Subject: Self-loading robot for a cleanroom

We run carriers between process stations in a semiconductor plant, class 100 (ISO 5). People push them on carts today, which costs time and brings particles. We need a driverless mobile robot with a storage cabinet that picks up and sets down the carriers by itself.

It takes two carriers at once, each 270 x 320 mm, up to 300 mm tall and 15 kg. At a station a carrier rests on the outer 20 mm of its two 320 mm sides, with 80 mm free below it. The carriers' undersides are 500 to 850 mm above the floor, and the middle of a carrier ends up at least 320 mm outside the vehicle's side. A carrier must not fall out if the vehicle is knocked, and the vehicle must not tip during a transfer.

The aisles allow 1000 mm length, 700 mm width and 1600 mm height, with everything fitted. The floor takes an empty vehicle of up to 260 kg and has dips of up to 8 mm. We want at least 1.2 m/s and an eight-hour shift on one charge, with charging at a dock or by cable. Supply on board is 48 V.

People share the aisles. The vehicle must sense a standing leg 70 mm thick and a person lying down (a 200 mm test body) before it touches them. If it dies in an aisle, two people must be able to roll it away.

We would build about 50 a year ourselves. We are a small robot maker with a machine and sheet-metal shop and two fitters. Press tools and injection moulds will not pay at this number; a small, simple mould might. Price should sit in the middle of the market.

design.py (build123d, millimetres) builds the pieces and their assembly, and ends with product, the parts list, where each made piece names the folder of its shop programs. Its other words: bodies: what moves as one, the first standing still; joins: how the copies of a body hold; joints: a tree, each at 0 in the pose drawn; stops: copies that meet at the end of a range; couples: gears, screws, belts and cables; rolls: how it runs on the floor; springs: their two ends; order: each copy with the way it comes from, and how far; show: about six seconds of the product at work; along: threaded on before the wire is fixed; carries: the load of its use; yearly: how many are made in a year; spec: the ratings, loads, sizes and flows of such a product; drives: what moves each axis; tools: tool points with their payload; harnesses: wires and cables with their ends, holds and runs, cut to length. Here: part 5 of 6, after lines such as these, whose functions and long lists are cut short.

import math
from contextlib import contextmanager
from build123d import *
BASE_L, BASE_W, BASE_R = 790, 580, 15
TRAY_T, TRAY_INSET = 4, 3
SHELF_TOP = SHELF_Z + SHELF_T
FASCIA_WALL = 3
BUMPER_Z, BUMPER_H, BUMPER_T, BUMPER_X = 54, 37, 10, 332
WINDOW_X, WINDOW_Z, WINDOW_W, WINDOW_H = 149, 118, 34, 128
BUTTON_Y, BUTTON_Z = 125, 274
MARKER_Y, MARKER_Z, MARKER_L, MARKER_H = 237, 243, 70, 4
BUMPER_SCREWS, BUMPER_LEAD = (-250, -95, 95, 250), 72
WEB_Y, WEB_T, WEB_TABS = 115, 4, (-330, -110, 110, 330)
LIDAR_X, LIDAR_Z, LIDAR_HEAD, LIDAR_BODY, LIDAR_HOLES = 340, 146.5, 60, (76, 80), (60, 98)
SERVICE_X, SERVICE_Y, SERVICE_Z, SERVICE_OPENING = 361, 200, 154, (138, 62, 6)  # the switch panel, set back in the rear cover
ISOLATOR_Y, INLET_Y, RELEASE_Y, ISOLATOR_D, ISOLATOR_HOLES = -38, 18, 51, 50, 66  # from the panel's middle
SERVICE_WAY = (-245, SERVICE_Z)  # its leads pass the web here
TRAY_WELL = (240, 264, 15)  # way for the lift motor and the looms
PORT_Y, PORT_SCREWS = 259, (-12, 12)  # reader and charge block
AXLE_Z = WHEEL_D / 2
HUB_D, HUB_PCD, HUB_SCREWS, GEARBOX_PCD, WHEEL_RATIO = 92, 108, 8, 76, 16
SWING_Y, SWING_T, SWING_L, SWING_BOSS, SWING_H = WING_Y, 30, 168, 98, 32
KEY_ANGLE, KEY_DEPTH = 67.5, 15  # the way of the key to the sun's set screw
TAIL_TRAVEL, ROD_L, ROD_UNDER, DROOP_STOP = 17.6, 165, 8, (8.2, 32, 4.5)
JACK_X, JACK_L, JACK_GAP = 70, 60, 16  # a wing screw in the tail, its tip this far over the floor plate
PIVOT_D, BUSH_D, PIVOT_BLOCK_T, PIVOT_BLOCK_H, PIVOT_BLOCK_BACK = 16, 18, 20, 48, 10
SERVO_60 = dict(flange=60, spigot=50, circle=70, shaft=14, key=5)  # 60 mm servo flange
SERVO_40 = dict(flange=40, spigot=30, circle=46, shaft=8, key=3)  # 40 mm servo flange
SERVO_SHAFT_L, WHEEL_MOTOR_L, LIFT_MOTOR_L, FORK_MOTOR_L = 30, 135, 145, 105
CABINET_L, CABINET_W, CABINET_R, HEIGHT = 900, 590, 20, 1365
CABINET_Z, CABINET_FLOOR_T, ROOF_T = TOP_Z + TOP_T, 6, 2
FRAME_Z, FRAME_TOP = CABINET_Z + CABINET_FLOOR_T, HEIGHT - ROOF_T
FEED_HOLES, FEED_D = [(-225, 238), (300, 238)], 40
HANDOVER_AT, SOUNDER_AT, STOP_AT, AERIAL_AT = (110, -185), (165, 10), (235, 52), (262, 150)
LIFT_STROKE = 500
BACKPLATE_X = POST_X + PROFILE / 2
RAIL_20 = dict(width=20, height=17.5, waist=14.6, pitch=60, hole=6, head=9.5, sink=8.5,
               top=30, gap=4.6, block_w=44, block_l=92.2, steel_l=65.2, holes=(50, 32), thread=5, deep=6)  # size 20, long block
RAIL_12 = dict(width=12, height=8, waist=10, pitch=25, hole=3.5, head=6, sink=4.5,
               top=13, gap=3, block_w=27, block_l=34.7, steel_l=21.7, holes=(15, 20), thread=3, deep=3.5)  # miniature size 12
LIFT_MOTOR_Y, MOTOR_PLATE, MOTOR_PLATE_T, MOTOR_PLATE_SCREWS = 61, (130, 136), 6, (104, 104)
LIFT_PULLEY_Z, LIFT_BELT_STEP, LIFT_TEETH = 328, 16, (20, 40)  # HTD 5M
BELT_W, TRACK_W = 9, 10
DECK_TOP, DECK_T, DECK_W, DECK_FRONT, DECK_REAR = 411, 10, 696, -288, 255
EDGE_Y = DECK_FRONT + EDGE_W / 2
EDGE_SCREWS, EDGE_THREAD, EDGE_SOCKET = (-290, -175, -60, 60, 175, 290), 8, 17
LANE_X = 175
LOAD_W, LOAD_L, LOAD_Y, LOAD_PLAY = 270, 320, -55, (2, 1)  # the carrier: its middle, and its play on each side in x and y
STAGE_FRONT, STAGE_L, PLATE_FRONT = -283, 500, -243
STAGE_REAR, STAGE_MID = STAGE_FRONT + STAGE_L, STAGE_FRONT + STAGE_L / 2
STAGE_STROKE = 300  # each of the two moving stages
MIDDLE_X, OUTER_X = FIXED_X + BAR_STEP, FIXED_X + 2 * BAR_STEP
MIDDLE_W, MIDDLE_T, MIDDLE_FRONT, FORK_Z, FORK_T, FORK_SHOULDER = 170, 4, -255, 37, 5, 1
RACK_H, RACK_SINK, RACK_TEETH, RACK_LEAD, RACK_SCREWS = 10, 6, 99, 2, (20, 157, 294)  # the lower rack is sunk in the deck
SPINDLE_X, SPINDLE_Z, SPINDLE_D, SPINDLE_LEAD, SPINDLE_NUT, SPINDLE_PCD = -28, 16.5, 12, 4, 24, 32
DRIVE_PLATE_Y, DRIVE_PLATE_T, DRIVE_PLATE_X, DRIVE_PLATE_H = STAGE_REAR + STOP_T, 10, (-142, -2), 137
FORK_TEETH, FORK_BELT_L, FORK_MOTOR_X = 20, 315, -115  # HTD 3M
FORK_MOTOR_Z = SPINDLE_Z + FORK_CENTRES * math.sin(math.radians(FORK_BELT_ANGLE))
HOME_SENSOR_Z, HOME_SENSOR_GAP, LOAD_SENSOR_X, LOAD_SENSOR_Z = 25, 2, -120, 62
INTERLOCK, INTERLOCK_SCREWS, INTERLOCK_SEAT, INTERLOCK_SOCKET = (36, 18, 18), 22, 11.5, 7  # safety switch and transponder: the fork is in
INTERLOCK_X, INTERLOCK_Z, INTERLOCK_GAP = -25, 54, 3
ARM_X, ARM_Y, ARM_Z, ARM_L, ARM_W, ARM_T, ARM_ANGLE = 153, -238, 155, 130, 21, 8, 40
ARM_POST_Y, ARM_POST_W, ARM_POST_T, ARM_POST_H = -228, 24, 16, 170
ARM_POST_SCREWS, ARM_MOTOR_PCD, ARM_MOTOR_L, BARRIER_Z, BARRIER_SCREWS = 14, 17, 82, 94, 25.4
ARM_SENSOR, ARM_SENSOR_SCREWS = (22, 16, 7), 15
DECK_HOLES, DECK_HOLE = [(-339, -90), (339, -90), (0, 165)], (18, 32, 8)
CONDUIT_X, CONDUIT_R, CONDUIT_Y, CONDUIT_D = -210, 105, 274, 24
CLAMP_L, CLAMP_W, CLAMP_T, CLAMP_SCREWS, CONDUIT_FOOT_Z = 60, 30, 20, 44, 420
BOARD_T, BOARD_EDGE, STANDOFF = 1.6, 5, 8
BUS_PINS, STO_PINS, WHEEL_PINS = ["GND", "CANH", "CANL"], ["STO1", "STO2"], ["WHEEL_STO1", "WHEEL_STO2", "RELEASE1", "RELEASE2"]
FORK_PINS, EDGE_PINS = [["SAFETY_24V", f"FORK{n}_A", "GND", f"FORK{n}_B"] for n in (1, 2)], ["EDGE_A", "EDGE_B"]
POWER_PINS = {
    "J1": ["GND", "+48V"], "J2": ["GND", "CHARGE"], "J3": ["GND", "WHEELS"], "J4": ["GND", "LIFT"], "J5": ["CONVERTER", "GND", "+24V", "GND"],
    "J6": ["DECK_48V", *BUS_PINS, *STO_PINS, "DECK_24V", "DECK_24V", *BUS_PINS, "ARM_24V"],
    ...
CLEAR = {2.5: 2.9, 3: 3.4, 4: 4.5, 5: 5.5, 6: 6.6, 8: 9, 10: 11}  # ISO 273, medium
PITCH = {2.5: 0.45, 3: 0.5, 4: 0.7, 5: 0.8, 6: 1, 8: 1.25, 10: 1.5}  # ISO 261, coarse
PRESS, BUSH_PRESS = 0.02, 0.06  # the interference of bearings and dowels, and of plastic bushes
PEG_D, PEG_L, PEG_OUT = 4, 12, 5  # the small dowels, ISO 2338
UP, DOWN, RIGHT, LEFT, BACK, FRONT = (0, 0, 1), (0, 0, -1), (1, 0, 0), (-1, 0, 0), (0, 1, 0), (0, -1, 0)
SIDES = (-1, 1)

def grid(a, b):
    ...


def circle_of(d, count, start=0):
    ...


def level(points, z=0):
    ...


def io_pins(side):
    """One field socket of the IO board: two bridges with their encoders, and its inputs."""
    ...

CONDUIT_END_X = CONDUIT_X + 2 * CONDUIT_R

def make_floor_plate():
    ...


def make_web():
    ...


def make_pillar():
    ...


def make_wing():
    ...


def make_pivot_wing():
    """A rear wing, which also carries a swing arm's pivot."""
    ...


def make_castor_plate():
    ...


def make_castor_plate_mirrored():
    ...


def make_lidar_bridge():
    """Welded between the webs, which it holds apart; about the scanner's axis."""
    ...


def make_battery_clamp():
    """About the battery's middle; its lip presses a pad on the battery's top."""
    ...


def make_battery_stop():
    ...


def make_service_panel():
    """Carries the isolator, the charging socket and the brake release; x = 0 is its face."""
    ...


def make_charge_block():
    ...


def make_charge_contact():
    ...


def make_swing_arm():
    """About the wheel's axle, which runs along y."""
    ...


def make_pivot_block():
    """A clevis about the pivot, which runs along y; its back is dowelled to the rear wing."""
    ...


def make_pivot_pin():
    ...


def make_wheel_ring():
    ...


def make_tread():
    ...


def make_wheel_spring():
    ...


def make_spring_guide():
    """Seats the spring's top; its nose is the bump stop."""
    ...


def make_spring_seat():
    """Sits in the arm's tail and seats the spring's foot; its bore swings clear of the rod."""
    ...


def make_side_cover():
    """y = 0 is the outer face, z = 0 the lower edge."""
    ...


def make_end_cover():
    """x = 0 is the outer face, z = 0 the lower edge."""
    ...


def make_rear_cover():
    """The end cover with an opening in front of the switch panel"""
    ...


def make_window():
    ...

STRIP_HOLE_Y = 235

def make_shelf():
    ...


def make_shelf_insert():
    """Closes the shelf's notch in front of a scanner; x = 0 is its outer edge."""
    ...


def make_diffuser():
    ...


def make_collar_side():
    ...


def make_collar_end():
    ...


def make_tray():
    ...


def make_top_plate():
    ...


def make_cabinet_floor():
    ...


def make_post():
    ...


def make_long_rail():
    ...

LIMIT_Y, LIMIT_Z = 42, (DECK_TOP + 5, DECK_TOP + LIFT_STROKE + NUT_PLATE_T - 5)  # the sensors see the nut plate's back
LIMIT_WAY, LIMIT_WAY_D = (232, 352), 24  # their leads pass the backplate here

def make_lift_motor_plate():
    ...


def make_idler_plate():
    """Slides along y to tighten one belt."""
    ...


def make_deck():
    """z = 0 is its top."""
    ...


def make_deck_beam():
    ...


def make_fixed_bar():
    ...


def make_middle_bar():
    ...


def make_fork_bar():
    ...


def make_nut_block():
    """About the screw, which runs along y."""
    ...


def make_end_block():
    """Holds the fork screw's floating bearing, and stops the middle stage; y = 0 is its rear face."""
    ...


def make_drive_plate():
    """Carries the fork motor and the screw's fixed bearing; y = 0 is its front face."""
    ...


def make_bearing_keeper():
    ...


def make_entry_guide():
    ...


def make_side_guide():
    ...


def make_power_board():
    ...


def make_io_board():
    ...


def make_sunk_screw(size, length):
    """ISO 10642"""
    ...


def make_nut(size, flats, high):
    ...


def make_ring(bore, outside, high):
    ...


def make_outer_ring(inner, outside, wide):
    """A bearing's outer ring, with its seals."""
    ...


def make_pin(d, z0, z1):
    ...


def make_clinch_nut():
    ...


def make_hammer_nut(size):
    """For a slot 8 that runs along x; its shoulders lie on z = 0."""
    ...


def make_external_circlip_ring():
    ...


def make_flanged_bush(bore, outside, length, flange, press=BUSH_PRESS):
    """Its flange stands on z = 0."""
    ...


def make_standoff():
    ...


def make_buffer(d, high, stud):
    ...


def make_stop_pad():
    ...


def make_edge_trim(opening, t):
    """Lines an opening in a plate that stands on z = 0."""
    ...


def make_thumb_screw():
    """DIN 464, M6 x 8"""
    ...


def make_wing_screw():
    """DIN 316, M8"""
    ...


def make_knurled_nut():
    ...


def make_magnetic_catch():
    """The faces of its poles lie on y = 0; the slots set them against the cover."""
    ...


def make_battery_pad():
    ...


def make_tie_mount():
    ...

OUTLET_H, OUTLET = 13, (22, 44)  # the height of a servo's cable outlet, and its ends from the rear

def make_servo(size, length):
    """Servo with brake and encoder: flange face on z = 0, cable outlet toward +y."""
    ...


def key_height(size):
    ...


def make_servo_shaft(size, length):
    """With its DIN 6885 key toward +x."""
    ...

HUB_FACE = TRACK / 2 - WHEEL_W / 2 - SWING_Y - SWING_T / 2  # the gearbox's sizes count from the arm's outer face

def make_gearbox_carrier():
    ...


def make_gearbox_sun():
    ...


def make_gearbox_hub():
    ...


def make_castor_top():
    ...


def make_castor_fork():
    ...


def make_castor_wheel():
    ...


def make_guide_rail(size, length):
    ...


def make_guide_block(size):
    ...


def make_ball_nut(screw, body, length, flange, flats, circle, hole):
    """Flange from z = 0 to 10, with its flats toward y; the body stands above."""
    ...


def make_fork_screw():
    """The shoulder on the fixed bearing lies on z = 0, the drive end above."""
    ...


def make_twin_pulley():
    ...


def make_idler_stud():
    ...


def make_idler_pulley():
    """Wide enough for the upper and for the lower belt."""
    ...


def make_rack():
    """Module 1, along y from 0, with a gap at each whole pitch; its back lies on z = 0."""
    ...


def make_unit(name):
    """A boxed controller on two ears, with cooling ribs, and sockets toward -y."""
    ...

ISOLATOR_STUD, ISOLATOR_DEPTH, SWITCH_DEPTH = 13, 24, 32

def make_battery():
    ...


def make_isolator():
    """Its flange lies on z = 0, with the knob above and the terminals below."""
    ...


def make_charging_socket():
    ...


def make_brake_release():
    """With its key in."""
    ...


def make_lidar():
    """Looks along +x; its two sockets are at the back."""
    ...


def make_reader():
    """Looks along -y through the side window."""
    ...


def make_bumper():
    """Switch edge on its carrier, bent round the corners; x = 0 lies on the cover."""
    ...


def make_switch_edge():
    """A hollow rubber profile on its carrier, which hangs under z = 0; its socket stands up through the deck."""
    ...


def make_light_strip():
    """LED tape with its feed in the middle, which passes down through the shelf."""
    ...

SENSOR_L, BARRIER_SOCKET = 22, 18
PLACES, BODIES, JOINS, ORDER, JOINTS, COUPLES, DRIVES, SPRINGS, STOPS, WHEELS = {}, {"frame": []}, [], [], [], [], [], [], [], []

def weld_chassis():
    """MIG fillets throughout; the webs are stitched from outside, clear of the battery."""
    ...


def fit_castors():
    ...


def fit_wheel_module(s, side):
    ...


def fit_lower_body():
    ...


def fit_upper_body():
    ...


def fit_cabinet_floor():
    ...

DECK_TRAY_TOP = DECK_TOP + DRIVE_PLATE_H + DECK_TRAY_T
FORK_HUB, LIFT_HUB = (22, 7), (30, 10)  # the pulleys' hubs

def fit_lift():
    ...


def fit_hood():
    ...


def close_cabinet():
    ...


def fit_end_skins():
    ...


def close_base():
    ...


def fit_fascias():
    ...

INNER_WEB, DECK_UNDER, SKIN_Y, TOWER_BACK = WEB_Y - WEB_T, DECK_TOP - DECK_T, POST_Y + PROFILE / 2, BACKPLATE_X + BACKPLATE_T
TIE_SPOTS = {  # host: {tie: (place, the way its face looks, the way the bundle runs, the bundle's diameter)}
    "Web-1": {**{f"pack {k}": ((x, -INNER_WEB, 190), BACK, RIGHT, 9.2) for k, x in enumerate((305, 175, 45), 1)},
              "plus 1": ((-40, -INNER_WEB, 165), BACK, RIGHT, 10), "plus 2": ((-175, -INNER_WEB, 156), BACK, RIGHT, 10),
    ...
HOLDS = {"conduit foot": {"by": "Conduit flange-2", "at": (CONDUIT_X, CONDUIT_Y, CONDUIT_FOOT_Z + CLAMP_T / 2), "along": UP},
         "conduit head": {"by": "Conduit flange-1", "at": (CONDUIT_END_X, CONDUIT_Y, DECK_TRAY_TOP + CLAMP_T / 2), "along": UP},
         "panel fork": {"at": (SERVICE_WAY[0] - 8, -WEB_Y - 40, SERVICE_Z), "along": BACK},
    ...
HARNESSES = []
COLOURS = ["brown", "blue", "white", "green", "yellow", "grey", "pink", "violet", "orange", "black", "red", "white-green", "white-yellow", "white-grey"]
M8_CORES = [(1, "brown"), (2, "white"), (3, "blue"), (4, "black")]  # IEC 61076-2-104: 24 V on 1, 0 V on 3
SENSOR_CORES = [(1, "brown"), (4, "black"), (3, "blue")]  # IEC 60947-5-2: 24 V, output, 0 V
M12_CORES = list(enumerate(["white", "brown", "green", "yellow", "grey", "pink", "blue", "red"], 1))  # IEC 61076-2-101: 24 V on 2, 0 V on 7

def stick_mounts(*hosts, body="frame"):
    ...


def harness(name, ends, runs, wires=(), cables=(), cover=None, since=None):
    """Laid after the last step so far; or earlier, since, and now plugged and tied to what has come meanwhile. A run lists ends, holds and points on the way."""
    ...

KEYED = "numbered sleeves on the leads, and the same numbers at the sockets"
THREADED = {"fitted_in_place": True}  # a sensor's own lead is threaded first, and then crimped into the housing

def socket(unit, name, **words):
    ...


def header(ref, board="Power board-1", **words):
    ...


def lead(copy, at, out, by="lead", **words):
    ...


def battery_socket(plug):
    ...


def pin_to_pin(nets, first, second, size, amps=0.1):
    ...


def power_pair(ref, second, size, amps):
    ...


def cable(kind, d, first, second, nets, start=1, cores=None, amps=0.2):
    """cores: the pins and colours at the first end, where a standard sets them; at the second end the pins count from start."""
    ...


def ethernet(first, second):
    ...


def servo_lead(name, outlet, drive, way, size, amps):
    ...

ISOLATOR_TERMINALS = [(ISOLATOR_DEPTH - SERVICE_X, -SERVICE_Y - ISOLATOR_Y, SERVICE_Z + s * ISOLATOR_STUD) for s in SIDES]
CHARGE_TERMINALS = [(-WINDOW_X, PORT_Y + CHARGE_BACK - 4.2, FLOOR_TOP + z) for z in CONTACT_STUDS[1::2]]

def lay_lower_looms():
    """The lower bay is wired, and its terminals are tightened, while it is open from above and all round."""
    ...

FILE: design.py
def wire_supply(since):
    ends = {name: lead("Isolator-1", at, FRONT, "ring M6", row=RIGHT) for name, at in zip(("live", "switched"), ISOLATOR_TERMINALS)}
    ends.update({name: lead(copy, (SWITCH_DEPTH - SERVICE_X, -SERVICE_Y - y, SERVICE_Z), RIGHT) for name, copy, y in
                 (("inlet", "Charging socket-1", INLET_Y), ("key", "Brake release-1", RELEASE_Y))})
    harness("Battery feed", {**ends, "pack": battery_socket("XT60"), "charge": battery_socket("XT30"), **{ref: header(ref) for ref in ("J1", "J12", "J13", "J14")}},
            [["pack", (378, -88, 135), "pack 1", "pack 2", "pack 3", "plus 1", "pack fork", "plus 2", (-222, -92, SERVICE_Z), (SERVICE_WAY[0], -WEB_Y, SERVICE_Z), "panel fork"],
             *[["panel fork", name] for name in ends],
             ["pack fork", (-96, -50, 195), (-100, -46, 230), "battery", (-205, -45, 285), "J1"], ["battery", (-205, -60, 278), "J12"],
             ["charge", (366, -78, 145), "pack 1"], ["battery", (-210, -54, 290), "J13"], ["battery", (-190, -62, 262), (-215, -92, 280), "J14"]],
            [["GND", "pack.1", "J1.1", "AWG12 silicone black", 20], ["BATTERY", "pack.2", "live.1", "AWG12 silicone red", 20],
             ["+48V", "switched.1", "J1.2", "AWG12 silicone red", 20],
             ["CABLE", "inlet.1", "J12.2", "AWG18 red", 5], ["GND", "inlet.2", "J12.1", "AWG18 black", 5], ["PILOT", "inlet.3", "J12.3", "AWG18 white", 0.02],
             *power_pair("J13", "charge", "AWG16 silicone", 10), *pin_to_pin(POWER_PINS["J14"], "key", "J14", "AWG24")], since=since)
    rings = {name: lead(f"Nut M4-{k}", at, LEFT, "ring M4", row=FRONT) for name, k, at in zip(("minus", "plus"), (6, 8), CHARGE_TERMINALS)}
    harness("Charger", {**rings, "J2": header("J2")},
            [["minus", "charge 1"], ["plus", "charge 1"], ["charge 1", (-150, 150, 150), (-135, 112, 165), "charge 2", "charge 3", (-125, -78, 214), (-98, -82, 230), "charge 4", (-205, -79, 285), "J2"]],
            [["GND", "minus.1", "J2.1", "2.5 mm2 flex black", 10], ["CHARGE", "plus.1", "J2.2", "2.5 mm2 flex red", 10]], since=since)
    harness("Wheel supply", {"J3": header("J3"), "drive": socket("Wheel drive", "supply")},
            [["J3", (-205, 32, 285), "wheel supply", (-98, 23, 220), (-110, 22, 105), "drive"]], power_pair("J3", "drive", "AWG12 silicone", 15), since=since)
    harness("Lift supply", {"J4": header("J4"), "drive": socket("Lift drive", "supply")},
            [["J4", (-222, 90, 290), "lift supply", (-150, 125, 278), (-138, 180, 270), "drive"]], power_pair("J4", "drive", "2.5 mm2 flex", 9))
    harness("Converter", {"J5": header("J5"), "unit": socket("Converter", "power")}, [["J5", (-312, -110, 282), "unit"]],
            [[net, f"J5.{pin}", f"unit.{pin}", f"AWG18 {colour}", amps] for pin, net, colour, amps in zip(range(1, 5), POWER_PINS["J5"], ("red", "black", "brown", "blue"), (3.5, 3.5, 6.3, 6.3))],
            cover="braid")


def wire_wheels():
    outlet = SERVO_60["flange"] / 2 + OUTLET_H
    for n, s, side, name in ((1, -1, "near", "Right wheel motor"), (2, 1, "far", "Left wheel motor")):
        at = (-outlet, s * (SWING_Y - SWING_T / 2 - WHEEL_MOTOR_L + sum(OUTLET) / 2), AXLE_Z)
        servo_lead(name, lead(f"Wheel motor-{n}", at, LEFT), socket("Wheel drive", side), [(-105, s * 74, 80)], "AWG18 flex", 7)


def wire_drives(since):
    harness("Wheel control", {"J11": header("J11"), "drive": socket("Wheel drive", "control")},
            [["J11", (-215, -12, 280), "wheel control", (-100, -10, 220), (-115, -5, 105), "drive"]],
            pin_to_pin(POWER_PINS["J11"], "J11", "drive", "AWG24", 0.7), cover="twisted", since=since)
    harness("Safety link", {"J7": header("J7"), "J16": header("J16"), "unit": socket("Safety controller", "bus"), "inputs": socket("Safety controller", "inputs")},
            [["J7", (-278, -112, 282), "safety 1", (-148, -212, 243), "safety 2", (-20, -262, 264), "unit"],
             ["J16", (-258, -112, 278), "safety 1"], ["safety 2", (-24, -260, 246), "inputs"]],
            pin_to_pin(POWER_PINS["J7"], "J7", "unit", "AWG24", 1) + pin_to_pin(POWER_PINS["J16"], "J16", "inputs", "AWG24"), cover="twisted")
    branches, renamed = {"J8": ("computer", 1.3), "J9": ("io", 0.8), "J10": ("drive", 0.4)}, {"io.1": "AUX_24V>+24V", "io.5": "AUX_24V>BRIDGE_24V"}
    wires = [wire for ref, (end, amps) in branches.items() for wire in pin_to_pin(POWER_PINS[ref], ref, end, "AWG24", amps)]
    harness("Bus", {**{ref: header(ref) for ref in branches}, "computer": socket("Computer", "bus"), "io": header("J1", "IO board-1"), "drive": socket("Lift drive", "control")},
            [*[[ref, (x, 112, 275), "bus 1"] for ref, x in zip(branches, (-272, -258, -242))], ["bus 1", "drive"], ["bus 1", (-120, 147, 246), "bus 2"],
             ["bus 2", (5, 165, 268), (10, 205, 280), "io"], ["bus 2", "bus 3", "bus 4", "bus 5", (322, 92, 250), "computer"]],
            [[renamed.get(wire[2], wire[0]), *wire[1:]] for wire in wires], cover="twisted")


def wire_sensors(since):
    ends = {"speed": socket("Wheel drive", "speed"), "speed in": socket("Safety controller", "speed"), "pack": battery_socket("Micro-Fit 2x2"), "pack in": socket("Computer", "battery"),
            "codes": lead("Docking reader-1", (WINDOW_X, 8 - PORT_Y, 162), BACK), "codes in": socket("Computer", "reader")}
    cables = [cable("0.14 cable, twisted pairs", 5.5, "speed", "speed in", [f"{side} speed {net}" for side in ("right", "left") for net in ("A+", "A-", "B+", "B-")]),
              cable("0.14 cable, twisted pairs", 3.8, "pack", "pack in", ["pack data+", "pack data-", "pack common", "pack alarm"]),
              ethernet("codes", "codes in")]  # the reader is powered over Ethernet
    runs = []
    for n, s, end, trunk in ((1, 1, "front", "front tray"), (2, -1, "rear", "rear web")):
        inward, back = (-s, 0, 0), s * (LIDAR_X - LIDAR_BODY[0] / 2)
        ends.update({f"{end} bumper": lead(f"Bumper-{n}", (s * (BASE_L / 2 - 4), s * BUMPER_LEAD, BUMPER_Z + BUMPER_H / 2), inward, "M8 4", exit=UP, keyed=KEYED),
                     f"{end} lidar": lead(f"Lidar-{n}", (back, s * 15, 182), inward, "M12 8", keyed=KEYED),
                     f"{end} scans": lead(f"Lidar-{n}", (back, -s * 15, 182), inward, "M8 4", keyed=KEYED), f"{end} scans in": socket("Computer", f"{end} lidar"),
                     **{f"{end} {unit} in": socket("Safety controller", f"{end} {unit}") for unit in ("bumper", "lidar")}})
        runs += [[f"{end} bumper", (s * 380, s * 70, 150), (s * 368, s * 62, 182), f"{end} edge"],  # slack to unplug it with the cover held off
                 [f"{end} lidar", (s * 215, s * 22, 150), trunk], [f"{end} scans", (s * 222, -s * 32, 150), trunk]]  # slack to draw it out to its plugs
        scanner = [f"{end} lidar {net}" for net in ("field A1", "24V", "field A2", "field B1", "OSSD1", "OSSD2", "0V", "field B2")]
        cables += [cable("0.14 cable", 3.8, f"{end} bumper", f"{end} bumper in", [f"{end} edge {k}" for k in range(1, 5)], cores=M8_CORES),
                   cable("0.25 cable", 5.8, f"{end} lidar", f"{end} lidar in", scanner, cores=M12_CORES, amps=0.3), ethernet(f"{end} scans", f"{end} scans in")]
    runs += [["pack", (374, 94, 140), "front edge", "front shelf", (218, 5, 193), (185, -10, 194), "front tray", (88, -45, 222), (104, -110, 248), "front"], ["front tray", (94, -38, 230), (105, -80, 255), "net 1"],
             ["rear edge", "rear web", (-112, -104, 208), (-98, -128, 245), "rear"], ["rear web", (-85, -108, 228), "back 1", "back 2", "net 1", "net 2"],
             ["speed", (-125, -32, 90), (-128, -66, 165), (-104, -105, 230), "rear"],
             ["codes", "reader", (142, -138, 194), (116, -121, 207), (100, -106, 230), "net 1"],
             ["rear", (-78, -248, 245), "rear bumper in"], ["rear", (-66, -254, 258), "rear lidar in"], ["rear", (-55, -262, 250), "speed in"],
             ["front", (116, -246, 258), "front bumper in"], ["front", (105, -254, 246), "front lidar in"],
             *[["net 2", (x, y, 252), name] for name, x, y in (("codes in", 336, -96), ("rear scans in", 342, -84), ("front scans in", 348, -70), ("pack in", 352, -52))]]
    harness("Sensor loom", ends, runs, cables=cables, since=since)


def wire_panels():
    for side, (s, end) in enumerate(zip(SIDES, ("rear", "front"))):
        ref, nets, inward = f"J{side + 2}", io_pins(side), (-s, 0, 0)
        ends, ties = {ref: header(ref, "IO board-1"), "strip": lead(f"Light strip-{2 - side}", (0, -s * STRIP_HOLE_Y, SHELF_TOP - 5), DOWN, "JST PH 2", row=RIGHT, keyed=KEYED)}, [f"{end} panel {k}" for k in (1, 2, 3)]
        pins = {"strip": (1, 2)}
        runs = [[ref, *[["panel 1", "panel 2"], ["panel 3"]][side], *ties],
                ["strip", (5, -s * 215, 185), f"{end} strip", (23, -s * 133, 193), (25, -s * 122, 215), *[[(32, 135, 262), (38, 170, 278)], ["strip 1", "strip 2"]][side], ref]]
        for k, (sy, tie) in enumerate(((1, ties[0]), (-1, ties[2]))):
            n = 3 - 2 * side + (s * sy < 0)
            ends[f"button {n}"] = lead(f"Button-{n}", (s * (BASE_L / 2 - 30), sy * BUTTON_Y, BUTTON_Z), inward, "JST PH 3", row=BACK, keyed=KEYED)
            ends[f"marker {n}"] = lead(f"Marker light-{n}", (s * (BASE_L / 2 - FASCIA_WALL - 7), sy * MARKER_Y, MARKER_Z), inward, "JST PH 2", row=BACK, keyed=KEYED)
            pins.update({f"button {n}": range(13 + 3 * k, 16 + 3 * k), f"marker {n}": (7, 8)})
            runs += [[tie, (s * 320, sy * 120 + 25 * (sy > 0), 280), f"button {n}"], [tie, (s * 345, sy * 205, 265), f"marker {n}"]]
        harness(f"{end.title()} panel", ends, runs, [[nets[pin - 1], f"{ref}.{pin}", f"{name}.{k}", f"AWG26 {COLOURS[k - 1]}", 0.25 if name == "strip" else 0.03]
                                                     for name, used in pins.items() for k, pin in enumerate(used, 1)], cover="braid")


def wire_deck():
    outlet = lambda s: (s * LANE_X + FORK_MOTOR_X - (SERVO_40["flange"] + OUTLET_H) / 2, DRIVE_PLATE_Y - FORK_MOTOR_L + OUTLET[1], DECK_TOP + FORK_MOTOR_Z)
    servo_lead("Fork motor 1", lead("Fork motor-1", outlet(-1), BACK), socket("Fork drive", "left"), [(-308, 205, 550), "plate", (-175, 243, 574), "hood 1", "hood 2"], "AWG22 flex", 2.5)
    servo_lead("Fork motor 2", lead("Fork motor-2", outlet(1), BACK), socket("Fork drive", "right"), [(25, 190, 552), (45, 186, 592)], "AWG22 flex", 2.5)
    ends, runs, cables = {}, [], []
    for n, s in enumerate(SIDES, 1):
        ref, nets = f"J{n + 1}", io_pins(n - 1)
        ends[ref] = header(ref, "IO board-2", **THREADED)
        for name, sensor, x, z, pin in ((f"fork home {n}", "Proximity sensor", -OUTER_X, HOME_SENSOR_Z, 19), (f"load {n}", "Load sensor", LOAD_SENSOR_X, LOAD_SENSOR_Z, 22)):
            ends[name] = lead(f"{sensor}-{n}", (s * LANE_X + x - 4, STAGE_REAR + SENSOR_L - 2, DECK_TOP + z), LEFT, **THREADED)
            cables.append(cable("0.14 cable", 3.2, name, ref, nets[pin - 1:pin + 2], pin, SENSOR_CORES))
        for k, side in enumerate(SIDES):
            arm, x = 2 * n - 1 + k, s * LANE_X + side * ARM_X
            ends[f"arm {arm}"] = lead(f"Arm motor-{arm}", (x, ARM_POST_Y + ARM_POST_T + ARM_MOTOR_L, DECK_TOP + ARM_Z), BACK, "JST GH 6", row=RIGHT, keyed=KEYED)
            ends[f"barrier {arm}"] = lead(f"Light barrier-{arm}", (x, ARM_POST_Y + BARRIER_SOCKET, DECK_TOP + BARRIER_Z), BACK, "M8 3", keyed=KEYED)
            ends[f"open {arm}"] = lead(f"Arm sensor-{arm}", (x, ARM_POST_Y + ARM_POST_T, DECK_TOP + ARM_POST_H + ARM_SENSOR[2] / 2), BACK, **THREADED)
            HOLDS[f"motor {arm}"] = {"tie": f"Arm motor-{arm}", "at": (x, ARM_POST_Y + ARM_MOTOR_L + 10, DECK_TOP + ARM_Z + 12.8), "along": BACK}
            tie, over = (f"guide {n}", (s * 334, -100, DECK_TOP + 80)) if side == s else ("middle 1", (s * 8, -85, DECK_TOP + 55))
            runs += [[f"arm {arm}", (x + side * 4, -100, DECK_TOP + 130), tie], [f"barrier {arm}", over, tie],
                     [f"open {arm}", f"motor {arm}", (x, -112, DECK_TOP + 166), (x + side * 6, -90, DECK_TOP + 130), tie]]
            cables += [cable("0.14 cable", 4.5, f"arm {arm}", ref, nets[6 * k:6 * k + 6], 6 * k + 1),
                       cable("0.14 cable", 3.2, f"barrier {arm}", ref, nets[12 + 3 * k:15 + 3 * k], 13 + 3 * k, SENSOR_CORES),
                       cable("0.14 cable", 2.8, f"open {arm}", ref, nets[24 + 3 * k:27 + 3 * k], 25 + 3 * k, SENSOR_CORES)]
        runs += [[f"guide {n}", (s * 337, -86, DECK_UNDER - 5), (s * 315, -55, DECK_UNDER - 24), f"under {n}a", f"under {n}b", f"under {n}c", "under 3"], ["board fork", ref]]
    runs += [["fork home 1", (-328, 228, DECK_TOP + 20), "home 1", "home 2", (-338, -60, DECK_TOP + 60), "guide 1"], ["fork home 2", (18, 228, DECK_TOP + 25), (10, 180, DECK_TOP + 36), "deck fork"],
             ["load 1", (-332, 226, DECK_TOP + 45), "home 1"], ["load 2", (18, 226, DECK_TOP + 52), (10, 184, DECK_TOP + 46), "deck fork"],
             ["middle 1", "middle 2", "deck fork"], ["under 3", "under 4", (0, 150, DECK_UNDER - 10), (0, 168, DECK_TOP + 8), "deck fork"], ["deck fork", (-3, 169, DECK_TRAY_TOP + 20), "board fork"]]
    harness("Deck loom", ends, runs, cables=cables)


def wire_lift():
    at = (-SERVO_60["flange"] / 2 - OUTLET_H, LIFT_MOTOR_Y, FRAME_Z - LIFT_MOTOR_L + sum(OUTLET) / 2)
    servo_lead("Lift motor", lead("Lift motor-1", at, LEFT), socket("Lift drive", "motor"), [(-92, 85, 228), (-150, 165, 258), (-152, 220, 256)], "AWG16 flex", 9)
    nets, bend = POWER_PINS["J6"], DECK_TRAY_TOP + CLAMP_T + LIFT_STROKE / 2 + 40
    loop = [(CONDUIT_X + k * CONDUIT_R, CONDUIT_Y, bend + k % 2 * CONDUIT_R) for k in range(3)]
    ends = {"J6": header("J6"), "J15": header("J15", **THREADED), "drive": socket("Fork drive", "supply"), "io": header("J1", "IO board-2"),
            "edge": lead("Switch edge-1", (0, EDGE_Y, DECK_UNDER + EDGE_SOCKET), UP, "M8 3", exit=BACK, keyed=KEYED)}
    for n, s in enumerate(SIDES, 1):
        at = (s * LANE_X + INTERLOCK_X, DRIVE_PLATE_Y - INTERLOCK[2] / 2, DECK_TOP + INTERLOCK_Z + INTERLOCK[1] / 2 + INTERLOCK_SOCKET)
        ends[f"switch {n}"] = lead(f"Fork switch-{n}", at, UP, "M8 4", exit=(-s, 0, 0), keyed=KEYED)
    harness("Deck feed", ends,
            [["J6", (-322, 116, 284), "deck feed"], {"via": ["deck feed", (-278, 228, 252), (*FEED_HOLES[0], CABINET_Z), "conduit foot"], "cover": "braid"},
             {"via": ["conduit foot", *loop, "conduit head"], "cover": "conduit 17"},
             ["conduit head", (CONDUIT_END_X, 232, DECK_TOP + 95), "feed fork"], ["feed fork", "drive"], ["feed fork", (-75, 210, DECK_TRAY_TOP + 70), "io"],
             ["J15", (-301, 116, 284), "deck feed"], ["switch 1", "switch tie 1", (-55, 245, DECK_TOP + 112), (-18, 268, DECK_TOP + 102), "conduit head"],
             ["switch 2", "switch tie 2", (40, 210, DECK_TOP + 80), (12, 255, DECK_TOP + 78), "conduit head"],
             ["edge", (0, -210, DECK_TOP + 26), *TIE_SPOTS["Side guide-2"], (-14, 245, DECK_TOP + 48), "conduit head"]],
            cables=[cable("0.5 robot cable, twisted pairs", 7, "drive", "J6", nets[:7], amps=3),
                    cable("0.25 robot cable, twisted pairs", 5.2, "io", "J6", ["+24V>DECK_24V", *BUS_PINS, "BRIDGE_24V>ARM_24V"], 8, amps=1),
                    *[cable("0.25 robot cable", 4.8, f"switch {n}", "J15", pins, 4 * n - 3, M8_CORES, 0.05) for n, pins in enumerate(FORK_PINS, 1)],
                    cable("0.25 robot cable", 4.2, "edge", "J15", EDGE_PINS, 9, M8_CORES[::2])])


def wire_roof():
    studs = {"handover": ("Handover unit-1", HANDOVER_AT), "sounder": ("Sounder-1", SOUNDER_AT), "stop": ("Stop station-1", STOP_AT), "aerial": ("Aerial-1", AERIAL_AT)}
    plugs = {"handover": "M8 4", "sounder": "M8 3", "stop": "M8 4", "aerial": "SMA"}
    ends = {name: lead(copy, (*at, HEIGHT - 14), DOWN, plugs[name], keyed=KEYED) for name, (copy, at) in studs.items()}
    ends.update({name: lead(f"Proximity sensor-{n}", (BACKPLATE_X + SENSOR_L - 4, LIMIT_Y + 4, z), BACK, **THREADED) for name, n, z in zip(("low", "high"), (3, 4), LIMIT_Z)})
    ends.update({"roof in": socket("Computer", "roof"), "radio": socket("Computer", "aerial"),
                 "stop in": socket("Safety controller", "stop"), "limits in": socket("Safety controller", "limits", **THREADED)})
    x, y = FEED_HOLES[1]
    harness("Roof loom", ends,
            [["handover", "roof 1", "roof 2", "roof 3", "roof 4"], ["sounder", "roof 3"], ["stop", "roof 4"], ["aerial", (285, 235, 1312), "skin 1"],
             {"via": ["roof 4", (255, 250, 1320), *TIE_SPOTS["Back skin-1"], (x, 260, 378), (x - 5, y, FRAME_Z), (x + 8, y - 22, 268), "bay 1"], "cover": "braid"},
             ["high", "limit 1", "limit 2", "limit 3", "limit 4", "limit 5"], ["low", "limit 5"],
             ["limit 5", (TOWER_BACK - 4, *LIMIT_WAY), (345, y - 6, 348), (x + 6, y - 8, CABINET_Z), (x + 18, y - 34, 270), "bay 1"],
             ["bay 1", (330, 75, 258), "roof in"], ["bay 1", (340, 55, 258), "radio"], [f"bay {k}" for k in range(1, 6)],
             ["bay 5", (60, -262, 244), "stop in"], ["bay 5", (78, -258, 262), "limits in"]],
            cables=[cable("0.14 cable", 3.8, "handover", "roof in", ["handover 24V", "handover A", "handover 0V", "handover B"], cores=M8_CORES),
                    cable("0.14 cable", 3, "sounder", "roof in", ["sounder 24V", "sounder 0V"], 5, M8_CORES[::2]), {"kind": "coax", "d": 2.8, "from": "aerial", "to": "radio"},
                    cable("0.25 cable", 4.4, "stop", "stop in", ["stop 11", "stop 12", "stop 21", "stop 22"], cores=M8_CORES),
                    *[cable("0.14 cable", 3.2, name, "limits in", [f"{name} limit {net}" for net in ("24V", "out", "0V")], pin, SENSOR_CORES) for name, pin in (("low", 1), ("high", 4))]])


weld_chassis()
fit_wheel_module(-1, "right")
fit_wheel_module(1, "left")
fit_castors()
stick_mounts("Web-1", "Web-2", "Pivot wing-2")
fit_lower_body()
wire_wheels()
OPEN_BASE = lay_lower_looms()
fit_upper_body()
stick_mounts("Pillar-2", "Lift drive-1", "Safety controller-1")
wire_supply(OPEN_BASE)
wire_drives(OPEN_BASE)
wire_sensors(OPEN_BASE)
fit_cabinet_floor()
fit_lift()
wire_lift()
fit_hood()
close_cabinet()
stick_mounts("Backplate-1", "Back skin-1")
wire_roof()
fit_end_skins()
wire_panels()
fit_fascias()
close_base()

# ================================================================ pieces
AL, AL_SHEET, AL_PROFILE, STEEL, DC01, ACETAL = "aluminium 6061-T6", "aluminium 5052-H32", "aluminium 6063-T6", "mild steel S235", "steel DC01", "acetal (POM)"
GREY, MID_GREY, DARK, BLACK, OFF_WHITE = "#a9aeae paint", "#7c7f7e paint", "#3a3d3a paint", "black paint", "#d9d9c9 paint"
BRIGHT, BLACK_ANODISED = "aluminium", "#222326 anodised"


def made(material, finish, *names, **words):
    return {name: {"folder": name.lower().replace(" ", "_"), "material": material, "finish": finish, **words} for name in names}


def bought(name, material, finish, grams, threads=(), **words):
    return {"bought": name, "material": material, "finish": finish, "grams": grams, **({"threads": list(threads)} if threads else {}), **words}


def threads(d, length, points, way=UP, male=False, pitch=None):
    return [{"male": male, "d": d, "pitch": pitch or PITCH[d], "from": list(p), "to": list(Vector(*p) + Vector(*way) * length)} for p in points]


def block_threads(size):
    return threads(size["thread"], size["deep"], level(grid(*size["holes"]), size["top"]), DOWN)


ORIGIN = [(0, 0, 0)]
ROOF_STUD = threads(16, 14, ORIGIN, DOWN, True, 1.5)
PANEL_THREAD = threads(22, 16, ORIGIN, DOWN, True, 1)
SCREW_STANDARDS = {"Cap screw": "ISO4762", "Button screw": "ISO7380", "Sunk screw": "ISO10642", "Set screw": "ISO4026"}
BRIGHT_HEADS = ("Button screw", "Sunk screw")
WHEEL_SERVO = "servo motor 60 mm, 48 V 300 W, 0.95 N m, 3000 rpm, with 1.3 N m spring brake and safety encoder (SIL 2)"
LIFT_SERVO = "servo motor 60 mm, 48 V 400 W, 1.27 N m, 3000 rpm, with spring brake and absolute encoder"
FORK_SERVO = "servo motor 40 mm, 48 V 100 W, 0.32 N m, 3000 rpm, with spring brake and multi-turn absolute encoder"
ARM_MOTOR = "planetary gear motor 22 mm, 24 V 4 W, 15 rpm, 1 N m, with encoder"
HUB_GEARBOX = "planetary hub gearbox 16:1, 50 N m, with sealed wheel bearings for 400 kg"
CASTOR = "swivel castor, top plate 82 x 82, 75 x 28 antistatic polyurethane, 150 kg"
LIFT_GUIDE = "profile rail and carriage 20, long, 660 long, 21.2 kN"
FORK_GUIDE = "profile rail and two carriages, miniature 12, stainless, 500 long, holes 25 apart, 2.84 kN"
LIFT_SCREW = "ball screw and nut 20 x 10, thread 655 long, 11 kN"
FORK_SCREW = "ball screw and nut 12 x 4, thread 357 long, 8.8 kN"
FIXED_BEARING = "angular contact ball bearings 7002, sealed matched pair, 15 x 32 x 18"
IDLER = "toothed idler pulley HTD 5M, 20 teeth, 25 mm belt, on two sealed ball bearings and an M8 stud"
STOP_STATION = "emergency stop station, 40 mm head, twist release, 2 NC, 24 V"
PUSH_BUTTON = "short push button 22 mm, momentary, ring lit 24 V, JST PH socket"

PIECES = {
    **made(STEEL, BLACK, "Floor plate", "Web", "Pillar", "Wing", "Pivot wing", "Castor plate", "Castor plate mirrored", "Lidar bridge", "Tray", "Service panel"),
    **made(STEEL, MID_GREY, "Shelf", "Shelf insert"),
    **made(STEEL, "zinc steel", "Lift motor plate", "Idler plate", "Bearing cap"),
    **made(DC01, "zinc steel", "Battery clamp", "Battery stop", "Bearing keeper"),
    **made(DC01, BLACK, "Conduit stand"),
    **made(DC01, GREY, "Side cover", "End cover", "Rear cover"),
    **made(DC01, MID_GREY, "Side fascia"),
    **made("PA12", "black plastic", "End fascia left", "End fascia right", "Fork guard"),
    **made("stainless steel 303", "stainless steel", "Pivot pin"),
    **made("stainless steel 420", "stainless steel", "Arm sleeve"),
    **made("spring steel", "blackened steel", "Wheel spring"),
    **made("TPU", "#2c2a30 plastic", "Tread"),
    **made(ACETAL, "black plastic", "Spring guide", "Charge block", "Load pad"),
    **made("copper", "nickel", "Charge contact"),
    **made("acrylic", "#101418 plastic", "Window"),
    **made("acrylic", "#35d4ff plastic", "Diffuser"),
    **made(AL_PROFILE, BRIGHT, "Post", "Long rail", "End rail"),
    **made(AL_PROFILE, DARK, "Cross rail"),
    **made(AL_SHEET, OFF_WHITE, "End skin", "Roof"),
    **made(AL_SHEET, DARK, "Back skin", "Inner panel"),
    **made(AL_SHEET, BLACK, "Hood", "Lift guard"),
    **made(AL, DARK, "Backplate"),
    **made(AL, BRIGHT, "Swing arm", "Pivot block", "Top plate", "Cabinet floor", "Deck", "Fixed bar", "Middle bar", "Gear carrier",
           "Nut block", "End block", "Entry guide", "Retaining arm", "Foot block", "Deck pillar", "Spring seat"),
    **made(AL, BLACK_ANODISED, "Wheel ring", "Collar side", "Collar end", "Cheek", "Block spacer", "Head block", "Deck beam", "Fork bar", "Middle plate", "Fork plate",
           "Drive plate", "Side guide", "Arm post", "Arm strap", "Deck tray", "Nut plate"),
    **made("FR4", "green", "Power board", "IO board"),
    **{name: {"bought": f"{SCREW_STANDARDS[kind]} {name.split()[-1]}", **({"finish": "zinc steel"} if kind in BRIGHT_HEADS else {})}
       for name in PLACES if (kind := name.rpartition(" ")[0]) in SCREW_STANDARDS},
    **{name: {"bought": standard} for name, standard in {
        "Nut M6": "ISO4032 M6", "Nut M8": "ISO4032 M8", "Preload nut": "ISO7040 M8", "Thin nut M8x1": "ISO4035 M8x1", "Thin nut M16x1.5": "ISO4035 M16x1.5",
        "Clinch nut M4": "CLINCH M4", "Dowel": "ISO2338 8x16", "Small dowel": f"ISO2338 {PEG_D}x{PEG_L}", "Spring rod": f"ROD M8x{ROD_L}", "Stop pad": "FOOT 10x3",
        "Bearing 608 inner ring": "BEARING 608", "Bearing 608 outer ring": "BEARING 608",
        "Bearing 6002 inner ring": "BEARING 6002", "Bearing 6002 outer ring": "BEARING 6002"}.items()},
    **{f"Hammer nut M{d}": bought(f"hammer nut for profile 30, slot 8, M{d}, steel", "mild steel", "zinc steel", 3.6, threads(d, 5.8, [(0, 0, 1.6)], DOWN)) for d in (4, 6)},
    "Contact stud": {"bought": "ISO10642 M4x45", "material": "brass", "finish": "nickel"},
    "Nut M4": {"bought": "ISO4032 M4", "material": "brass", "finish": "nickel"},
    "Wide washer M4": bought("large washer ISO 7093, 4.3 x 12 x 1", "brass", "nickel", 0.8),
    "Thumb screw": bought("knurled thumb screw DIN 464, M6 x 8", "steel", "zinc steel", 28, threads(6, 8, ORIGIN, DOWN, True)),
    "Jack screw": bought(f"wing screw DIN 316, M8 x {JACK_L}", "steel", "zinc steel", 42, threads(8, JACK_L, ORIGIN, DOWN, True)),
    "Jack nut": bought("flat knurled lock nut M8, 30 x 8", "steel", "zinc steel", 35, threads(8, 8, ORIGIN)),
    "Magnetic catch": bought("magnet catch 60 x 18, 10 kg, in an ABS housing", "ferrite magnet between mild steel poles", "zinc steel", 35.6),
    "Lock nut M15x1": bought("bearing lock nut M15 x 1", "steel", "blackened steel", 15, threads(15, 12, ORIGIN, DOWN, pitch=1)),
    "Circlip": bought("shaft circlip DIN 471 16 x 1, groove 15.2 x 1.1", "spring steel", "blackened spring steel", 0.756, flexible=True),
    "Standoff": bought("male-female hexagon standoff M3 x 8 + 5, brass", "brass", "brass", 1.6, threads(3, 5, ORIGIN, DOWN, True) + threads(3, 6, [(0, 0, STANDOFF)], DOWN)),
    "Gear pin": bought("idler axle screw, ground shoulder 8 x 11.2, thread M6", "steel", "blackened steel", 11, threads(6, 9.5, ORIGIN, DOWN, True)),
    "Pivot bush": bought("flanged composite bush 16 x 18 x 12, flange 24", "mild steel strip with sintered bronze and PTFE lining", "tin-plated steel", 6),
    "Feed bush": bought("flanged cable bush 36 x 40 x 19, plastic", "PA6", "black plastic", 6),
    "Lead bush": bought("flanged cable bush 21 x 24 x 10, plastic", "PA6", "black plastic", 1.4),
    "Well trim": bought("edge trim strip for 4 mm plate, 980 long", "rubber EPDM", "black rubber", 14),
    "Slot trim": bought("edge trim strip for 10 mm plate, 86 long", "rubber EPDM", "black rubber", 2),
    "Tray trim": bought("edge trim strip for 5 mm plate, 195 long", "rubber EPDM", "black rubber", 3),
    "Battery pad": bought("foam pad 50 x 20 x 6, self-adhesive, faced with slip film", "foam rubber", "black rubber", 1.5),
    "Droop stop": bought("urethane buffer ring 32 x 8.2 x 4.5, with a 1.5 mm steel back", "rubber", "black rubber", 11.5),
    "Deck buffer": bought("urethane stop buffer 25 x 40, stud M6 x 12", "rubber", "black rubber", 32, threads(6, 12, ORIGIN, DOWN, True)),
    "Top buffer": bought("urethane stop buffer 20 x 15, stud M6 x 8", "rubber", "black rubber", 11, threads(6, 8, ORIGIN, DOWN, True)),
    "Wheel motor": bought(WHEEL_SERVO, "aluminium and steel", BLACK, 1530),
    "Wheel motor shaft": bought(WHEEL_SERVO, "steel", "steel", 170),
    "Lift motor": bought(LIFT_SERVO, "aluminium and steel", BLACK, 1720),
    "Lift motor shaft": bought(LIFT_SERVO, "steel", "steel", 180),
    "Fork motor": bought(FORK_SERVO, "aluminium and steel", BLACK, 635, threads(4, 7, level(circle_of(SERVO_40["circle"], 4, 45)), DOWN)),
    "Fork motor shaft": bought(FORK_SERVO, "steel", "steel", 45),
    "Arm motor": bought(ARM_MOTOR, "steel", "blackened steel", 125, threads(2.5, 5, [(0, s * ARM_MOTOR_PCD / 2, 0) for s in SIDES], DOWN)),
    "Arm motor shaft": bought(ARM_MOTOR, "steel", "blackened steel", 8),
    "Hub gearbox carrier": bought(HUB_GEARBOX, "steel", "blackened steel", 1500, threads(8, 12, level(circle_of(GEARBOX_PCD, 4)))),
    "Hub gearbox sun": bought(HUB_GEARBOX, "steel", "steel", 150, threads(4, 4.6, [(key_height(SERVO_60) + 0.2, 0, -KEY_DEPTH)], RIGHT)),
    "Hub gearbox drum": bought(HUB_GEARBOX, "steel", "blackened steel", 1200, threads(5, HUB_FACE - 8.5, level(circle_of(HUB_PCD, HUB_SCREWS), HUB_FACE), DOWN)),
    "Castor top": bought(CASTOR, "steel", "zinc steel", 280),
    "Castor fork": bought(CASTOR, "steel", "zinc steel", 260),
    "Castor wheel": bought(CASTOR, "polyurethane", "grey plastic", 160),
    "Lift rail": bought(LIFT_GUIDE, "bearing steel", "ground steel", 1460),
    "Lift rail block": bought(LIFT_GUIDE, "bearing steel", "ground steel", 390, block_threads(RAIL_20)),
    "Fork rail": bought(FORK_GUIDE, "stainless steel", "blackened steel", 325),
    "Fork rail block": bought(FORK_GUIDE, "stainless steel", "ground steel", 34, block_threads(RAIL_12)),
    "Lift ball screw": bought(LIFT_SCREW, "bearing steel", "steel", 1600, threads(15, 14, [(0, 0, -18)], DOWN, True, 1)),
    "Lift ball nut": bought(LIFT_SCREW, "bearing steel", "steel", 360),
    "Fork ball screw": bought(FORK_SCREW, "bearing steel", "steel", 300, threads(8, 4.5, [(0, 0, 7)], UP, True, 1)),
    "Fork ball nut": bought(FORK_SCREW, "bearing steel", "steel", 130),
    "Fixed bearing inner ring": bought(FIXED_BEARING, "bearing steel", "steel", 21),
    "Fixed bearing outer ring": bought(FIXED_BEARING, "bearing steel", "steel", 45),
    "Twin pulley": bought("timing pulley HTD 5M, 20 teeth, two 9 mm belts, bore 14, keyway", "aluminium", BRIGHT, 48,
                          threads(4, 8.5, [(key_height(SERVO_60) + 0.2, 0, (LIFT_BELT_STEP + TRACK_W + 2) / 2)], RIGHT)),
    "Lift pulley": bought("timing pulley HTD 5M, 40 teeth, 9 mm belt, bore 12", "aluminium", BRIGHT, 110, threads(4, 9, [(6, 0, TRACK_W + 2 + LIFT_HUB[1] / 2)], RIGHT)),
    "Fork motor pulley": bought("timing pulley HTD 3M, 20 teeth, 9 mm belt, bore 8, keyway", "aluminium", BRIGHT, 13,
                                threads(4, 5.5, [(key_height(SERVO_40) + 0.2, 0, TRACK_W + 2 + FORK_HUB[1] / 2)], RIGHT)),
    "Fork screw pulley": bought("timing pulley HTD 3M, 20 teeth, 9 mm belt, bore 6, hub 22", "aluminium", BRIGHT, 14, threads(4, 8, [(3, 0, TRACK_W + 2 + FORK_HUB[1] / 2)], RIGHT)),
    "Idler stud": bought(IDLER, "steel", "blackened steel", 24, threads(8, MOTOR_PLATE_T, ORIGIN, DOWN, True)),
    "Idler pulley": bought(IDLER, "aluminium", BRIGHT, 55),
    "Lift belt": bought("timing belt round-tooth 5 mm, 9 wide, endless, 975 long, 195 teeth", "rubber", "black rubber", 30, flexible=True),
    "Fork belt": bought("timing belt round-tooth 3 mm, 9 wide, endless, 315 long, 105 teeth", "rubber", "black rubber", 7, flexible=True),
    "Gear": bought("spur gear module 1, 20 teeth, 10 wide, case-hardened steel, with a dry flanged bush, bore 8", "case-hardening steel 16MnCr5", "blackened steel", 21),
    "Rack": bought("gear rack module 1, 10 x 10, 99 teeth, C45 with hardened teeth, three M4 holes", "steel", "blackened steel", 213, threads(4, 6.8, [(0, y, 0) for y in RACK_SCREWS])),
    "Conduit flange": bought("end flange of a corrugated cleanroom conduit, bore 17", "PA6", "black plastic", 12),
    "Battery": bought("lithium-ion battery 48 V 30 Ah, 13 x 6 cells 21700, with protection (BMS), thermistor, front handle, XT60 output with 30 A fuse, XT30 charge socket with 15 A fuse, data socket",
                      "lithium cells in a steel case", "#2a4a8a paint", 10500),
    "Isolator": bought("lockable battery isolator switch 48 V 100 A", "PA6", "#c0281e plastic", 140, threads(6, 10, [(0, s * ISOLATOR_STUD, -ISOLATOR_DEPTH) for s in SIDES], DOWN, True)),
    "Charging socket": bought("charging socket XLR 3, 60 V 15 A, for a 22 mm hole, with leads", "zinc", "nickel", 30, PANEL_THREAD),
    "Brake release": bought("panel key switch 22 mm, 2 positions, spring return, 1 NO and 1 NC, 24 V, with leads", "zinc", "nickel", 45, PANEL_THREAD),
    "Wheel drive": bought("two-axis servo drive 48 V, 2 x 10 A, 30 A peak, 24 V logic, CAN, safe torque off, safe speed outputs, safe brake outputs with a two-channel release input", "aluminium", BLACK_ANODISED, 750),
    "Lift drive": bought("servo drive 48 V 10 A, 30 A peak, 24 V logic, CAN, safe torque off, brake output", "aluminium", BLACK_ANODISED, 400),
    "Fork drive": bought("two-axis servo drive 48 V, 2 x 3 A, 9 A peak, 24 V logic, CAN, safe torque off, brake outputs", "aluminium", BLACK_ANODISED, 350),
    "Converter": bought("DC converter 48 V to 24 V, 6.3 A, enclosed", "aluminium", BRIGHT, 450),
    "Safety controller": bought("safety controller 24 V 5 W, two-channel, with speed monitor, switch-edge and OSSD inputs and field-select outputs, CAN", "PC", "#e6c018 plastic", 500),
    "Computer": bought("fanless navigation computer 24 V 25 W, with inertial unit, CAN, RS-485, radio, 24 V outputs and one powered Ethernet port", "aluminium", BLACK_ANODISED, 1100),
    "Lidar": bought("safety laser scanner, 270 degrees, 24 V 6 W, four switched fields, M12 and M8 sockets", "aluminium and PC", "black plastic", 650),
    "Docking reader": bought("docking code reader 3 W, powered over Ethernet, with lead", "aluminium", BLACK_ANODISED, 220, threads(5, 16, [(x, 0, 0) for x in PORT_SCREWS])),
    "Bumper": bought("safety switch edge 37 x 10 on an aluminium carrier, two corners, 24 V, M8 socket", "rubber EPDM", "#4a4e4c plastic", 380,
                     threads(4, 7.5, [(0, y, 0) for y in BUMPER_SCREWS], RIGHT)),
    "Switch edge": bought("safety switch edge 20 x 40 on an aluminium carrier, 696 long, 8k2, 20 mm overtravel, M8 socket", "rubber EPDM", "black rubber", 360,
                          threads(4, EDGE_THREAD, [(x, 0, 0) for x in EDGE_SCREWS], DOWN)),
    "Fork switch": bought("coded transponder safety switch 36 x 18 x 18, 24 V 1 W, two OSSD outputs, PL e, sure on at 8 mm and off at 18, M8 socket", "PBT", "black plastic", 25),
    "Transponder": bought("coded actuator 36 x 18 x 18 for a transponder safety interlock, passive", "PBT", "black plastic", 14),
    "Light strip": bought("LED strip 24 V 6 W, blue, 680 long, self-adhesive, JST PH socket in the middle", "PET", "#0b4f8a plastic", 25),
    "Marker light": bought("LED light bar 24 V 0.5 W, white, 70 x 4, JST PH socket", "PC", "#b8c8f0 plastic", 7),
    "Button": bought(PUSH_BUTTON, "stainless steel", "#3d5a4c plastic", 26, PANEL_THREAD),
    "Button nut": bought("panel nut M22 x 1", "brass", "nickel", 4, threads(22, 3, ORIGIN, pitch=1)),
    "Proximity sensor": bought("inductive proximity sensor M8 x 1, 24 V, 3 mm on any metal (factor 1), with lead", "stainless steel", "stainless steel", 8, threads(8, 16, ORIGIN, UP, True, 1)),
    "Load sensor": bought("diffuse photoelectric sensor M8 x 1, 24 V PNP, range 150 mm, with lead", "stainless steel", "stainless steel", 8, threads(8, 16, ORIGIN, UP, True, 1)),
    "Arm sensor": bought("flat inductive proximity sensor 22 x 16 x 7, 24 V PNP, 3 mm on any metal (factor 1), with lead", "stainless steel", "stainless steel", 9),
    "Light barrier": bought("photoelectric sensor 24 V PNP, 18 x 33 x 20, M8 socket", "stainless steel", "stainless steel", 35),
    "Handover unit": bought("optical handover transceiver 24 V 2 W, M8 socket in an M16 stud", "PC", "black plastic", 220, ROOF_STUD),
    "Sounder": bought("warning sounder 24 V 2 W, M8 socket in an M16 stud", "ABS", "black plastic", 70, ROOF_STUD),
    "Aerial": bought("dome aerial 2.4 and 5 GHz, SMA socket in an M16 stud", "ASA", "black plastic", 130, ROOF_STUD),
    "Stop station": bought(STOP_STATION, "PC", "#d9a514 plastic", 110, ROOF_STUD),
    "Stop button": bought(STOP_STATION, "PC", "#c0281e plastic", 15),
    "Tie mount": bought("cable tie mount 19 x 19, self-adhesive", "PA6", "black plastic", 1),
}

product = {
    "name": "Cleanroom mobile robot with a lifting fork cabinet",
    "yearly": 50,
    "pieces": PIECES,
    "bodies": BODIES,
    "joins": JOINS,
    "joints": JOINTS,
    "stops": STOPS,
    "couples": COUPLES,
    "springs": SPRINGS,
    "drives": DRIVES,
    "rolls": {"along": RIGHT, "wheels": WHEELS},
    "tools": [{"on": f"Fork plate-{n}", "at": [s * LANE_X, LOAD_Y, DECK_TOP + FORK_Z + FORK_T], "payload_kg": 15} for n, s in enumerate(SIDES, 1)],
    "carries": [{"on": [f"Load pad-{4 * n + k}" for k in range(1, 5)], "newtons": 150} for n in range(2)],
    "harnesses": HARNESSES,
    "order": ORDER,
    "show": [{"move": {"roll": 600}, "seconds": 1.3},
             {"move": {"lift": 380, **{f"arm {n}": 90 + ARM_ANGLE for n in range(1, 5)}}, "seconds": 1.2},
             {"move": {"middle stage 1": STAGE_STROKE}, "seconds": 0.9},
             {"move": {"lift": 400}, "seconds": 0.3},
             {"move": {"middle stage 1": 0}, "seconds": 0.9},  # only one fork is out at a time
             {"move": {"middle stage 2": STAGE_STROKE}, "seconds": 0.9},
             {"move": {"lift": 420}, "seconds": 0.3},
             {"move": {"middle stage 2": 0}, "seconds": 0.9},
             {"move": {"lift": 0, **{f"arm {n}": 0 for n in range(1, 5)}}, "seconds": 1.2}],
    "spec": {"size": [CABINET_L, BASE_W + 2 * BUMPER_T, None],
             "grams": 210000,
             "volts": 48, "watts": 800, "run_hours": 8},  # 800 W at full speed-up; a shift averages 110 W, and the pack holds 1404 Wh
}


def copies(name, part):
    return [location * part for location in PLACES[name]]


if __name__ == "__main__":
    assembly = Compound(children=[
        *copies("Floor plate", make_floor_plate()),  # Floor plate
        *copies("Web", make_web()),  # Web
        *copies("Pillar", make_pillar()),  # Pillar
        *copies("Wing", make_wing()),  # Wing
        *copies("Pivot wing", make_pivot_wing()),  # Pivot wing
        *copies("Castor plate", make_castor_plate()),  # Castor plate
        *copies("Castor plate mirrored", make_castor_plate_mirrored()),  # Castor plate mirrored
        *copies("Pivot block", make_pivot_block()),  # Pivot block
        *copies("Swing arm", make_swing_arm()),  # Swing arm
        *copies("Pivot bush", make_flanged_bush(PIVOT_D, BUSH_D, 12, 24, 2 * PRESS)),  # Pivot bush
        *copies("Hub gearbox carrier", make_gearbox_carrier()),  # Hub gearbox carrier
        *copies("Hub gearbox sun", make_gearbox_sun()),  # Hub gearbox sun
        *copies("Hub gearbox drum", make_gearbox_hub()),  # Hub gearbox drum
        *copies("Wheel ring", make_wheel_ring()),  # Wheel ring
        *copies("Tread", make_tread()),  # Tread
        *copies("Pivot pin", make_pivot_pin()),  # Pivot pin
        *copies("Circlip", make_external_circlip_ring()),  # Circlip
        *copies("Wheel motor", make_servo(SERVO_60, WHEEL_MOTOR_L)),  # Wheel motor
        *copies("Wheel motor shaft", make_servo_shaft(SERVO_60, WHEEL_MOTOR_L)),  # Wheel motor shaft
        *copies("Nut M8", make_nut(8, 13, 6.8)),  # Nut M8
        *copies("Droop stop", make_ring(*DROOP_STOP)),  # Droop stop
        *copies("Spring rod", make_pin(8, -ROD_L, 0)),  # Spring rod
        *copies("Wheel spring", make_wheel_spring()),  # Wheel spring
        *copies("Spring guide", make_spring_guide()),  # Spring guide
        *copies("Preload nut", make_nut(8, 13, 9.2)),  # Preload nut
        *copies("Spring seat", make_spring_seat()),  # Spring seat
        *copies("Jack screw", make_wing_screw()),  # Jack screw
        *copies("Jack nut", make_knurled_nut()),  # Jack nut
        *copies("Castor top", make_castor_top()),  # Castor top
        *copies("Castor fork", make_castor_fork()),  # Castor fork
        *copies("Castor wheel", make_castor_wheel()),  # Castor wheel
        *copies("Tie mount", make_tie_mount()),  # Tie mount
        *copies("Battery clamp", make_battery_clamp()),  # Battery clamp
        *copies("Battery pad", make_battery_pad()),  # Battery pad
        *copies("Battery", make_battery()),  # Battery
        *copies("Battery stop", make_battery_stop()),  # Battery stop
        *copies("Thumb screw", make_thumb_screw()),  # Thumb screw
        *copies("Magnetic catch", make_magnetic_catch()),  # Magnetic catch
        *copies("Service panel", make_service_panel()),  # Service panel
        *copies("Wheel drive", make_unit("Wheel drive")),  # Wheel drive
        *copies("Isolator", make_isolator()),  # Isolator
        *copies("Charging socket", make_charging_socket()),  # Charging socket
        *copies("Brake release", make_brake_release()),  # Brake release
        *copies("Lidar bridge", make_lidar_bridge()),  # Lidar bridge
        *copies("Lidar", make_lidar()),  # Lidar
        *copies("Docking reader", make_reader()),  # Docking reader
        *copies("Charge block", make_charge_block()),  # Charge block
        *copies("Charge contact", make_charge_contact()),  # Charge contact
        *copies("Contact stud", make_sunk_screw(4, 45)),  # Contact stud
        *copies("Wide washer M4", make_ring(4.3, 12, 1)),  # Wide washer M4
        *copies("Nut M4", make_nut(4, 7, 3.2)),  # Nut M4
        *copies("Shelf", make_shelf()),  # Shelf
        *copies("Shelf insert", make_shelf_insert()),  # Shelf insert
        *copies("Side cover", make_side_cover()),  # Side cover
        *copies("Clinch nut M4", make_clinch_nut()),  # Clinch nut M4
        *copies("Window", make_window()),  # Window
        *copies("End cover", make_end_cover()),  # End cover
        *copies("Rear cover", make_rear_cover()),  # Rear cover
        *copies("Bumper", make_bumper()),  # Bumper
        *copies("Light strip", make_light_strip()),  # Light strip
        *copies("Diffuser", make_diffuser()),  # Diffuser
        *copies("Collar side", make_collar_side()),  # Collar side
        *copies("Collar end", make_collar_end()),  # Collar end
        *copies("Tray", make_tray()),  # Tray
        *copies("Well trim", make_edge_trim(TRAY_WELL, TRAY_T)),  # Well trim
        *copies("Lift drive", make_unit("Lift drive")),  # Lift drive
        *copies("Converter", make_unit("Converter")),  # Converter
        *copies("Safety controller", make_unit("Safety controller")),  # Safety controller
        *copies("Computer", make_unit("Computer")),  # Computer
        *copies("Standoff", make_standoff()),  # Standoff
        *copies("Power board", make_power_board()),  # Power board
        *copies("IO board", make_io_board()),  # IO board
        *copies("Nut M6", make_nut(6, 10, 5.2)),  # Nut M6
        *copies("Top plate", make_top_plate()),  # Top plate
        *copies("Dowel", make_pin(8, 0, 16)),  # Dowel
        *copies("Small dowel", make_pin(PEG_D, 0, PEG_L)),  # Small dowel
        *copies("Cabinet floor", make_cabinet_floor()),  # Cabinet floor
        *copies("Feed bush", make_flanged_bush(36, FEED_D, 19, 46)),  # Feed bush
        *copies("Post", make_post()),  # Post
        *copies("Deck buffer", make_buffer(25, 40, 12)),  # Deck buffer
        *copies("Hammer nut M6", make_hammer_nut(6)),  # Hammer nut M6
        *copies("Hammer nut M4", make_hammer_nut(4)),  # Hammer nut M4
        *copies("Long rail", make_long_rail()),  # Long rail
        *copies("Lift motor plate", make_lift_motor_plate()),  # Lift motor plate
        *copies("Lift motor", make_servo(SERVO_60, LIFT_MOTOR_L)),  # Lift motor
        *copies("Lift motor shaft", make_servo_shaft(SERVO_60, LIFT_MOTOR_L)),  # Lift motor shaft
        *copies("Twin pulley", make_twin_pulley()),  # Twin pulley
        *copies("Idler plate", make_idler_plate()),  # Idler plate
        *copies("Idler stud", make_idler_stud()),  # Idler stud
        *copies("Idler pulley", make_idler_pulley()),  # Idler pulley
        *copies("Deck", make_deck()),  # Deck
        *copies("Slot trim", make_edge_trim(DECK_HOLE, DECK_T)),  # Slot trim
        *copies("Deck beam", make_deck_beam()),  # Deck beam
        *copies("Switch edge", make_switch_edge()),  # Switch edge
        *copies("Entry guide", make_entry_guide()),  # Entry guide
        *copies("Side guide", make_side_guide()),  # Side guide
        *copies("Fixed bar", make_fixed_bar()),  # Fixed bar
        *copies("Fork rail", make_guide_rail(RAIL_12, STAGE_L)),  # Fork rail
        *copies("Fork rail block", make_guide_block(RAIL_12)),  # Fork rail block
        *copies("Middle bar", make_middle_bar()),  # Middle bar
        *copies("Fork bar", make_fork_bar()),  # Fork bar
        *copies("Rack", make_rack()),  # Rack
        *copies("Fork ball screw", make_fork_screw()),  # Fork ball screw
        *copies("Fork ball nut", make_ball_nut(SPINDLE_D, SPINDLE_NUT, 40, 40, 30, SPINDLE_PCD, CLEAR[4])),  # Fork ball nut
        *copies("Nut block", make_nut_block()),  # Nut block
        *copies("Drive plate", make_drive_plate()),  # Drive plate
        *copies("Bearing 608 outer ring", make_outer_ring(12.5, 22, 7)),  # Bearing 608 outer ring
        *copies("Bearing 608 inner ring", make_ring(8, 12.5, 7)),  # Bearing 608 inner ring
        *copies("Bearing keeper", make_bearing_keeper()),  # Bearing keeper
        *copies("Thin nut M8x1", make_nut(8, 13, 4)),  # Thin nut M8x1
        *copies("End block", make_end_block()),  # End block
        *copies("Stop pad", make_stop_pad()),  # Stop pad
        *copies("Fork motor", make_servo(SERVO_40, FORK_MOTOR_L)),  # Fork motor
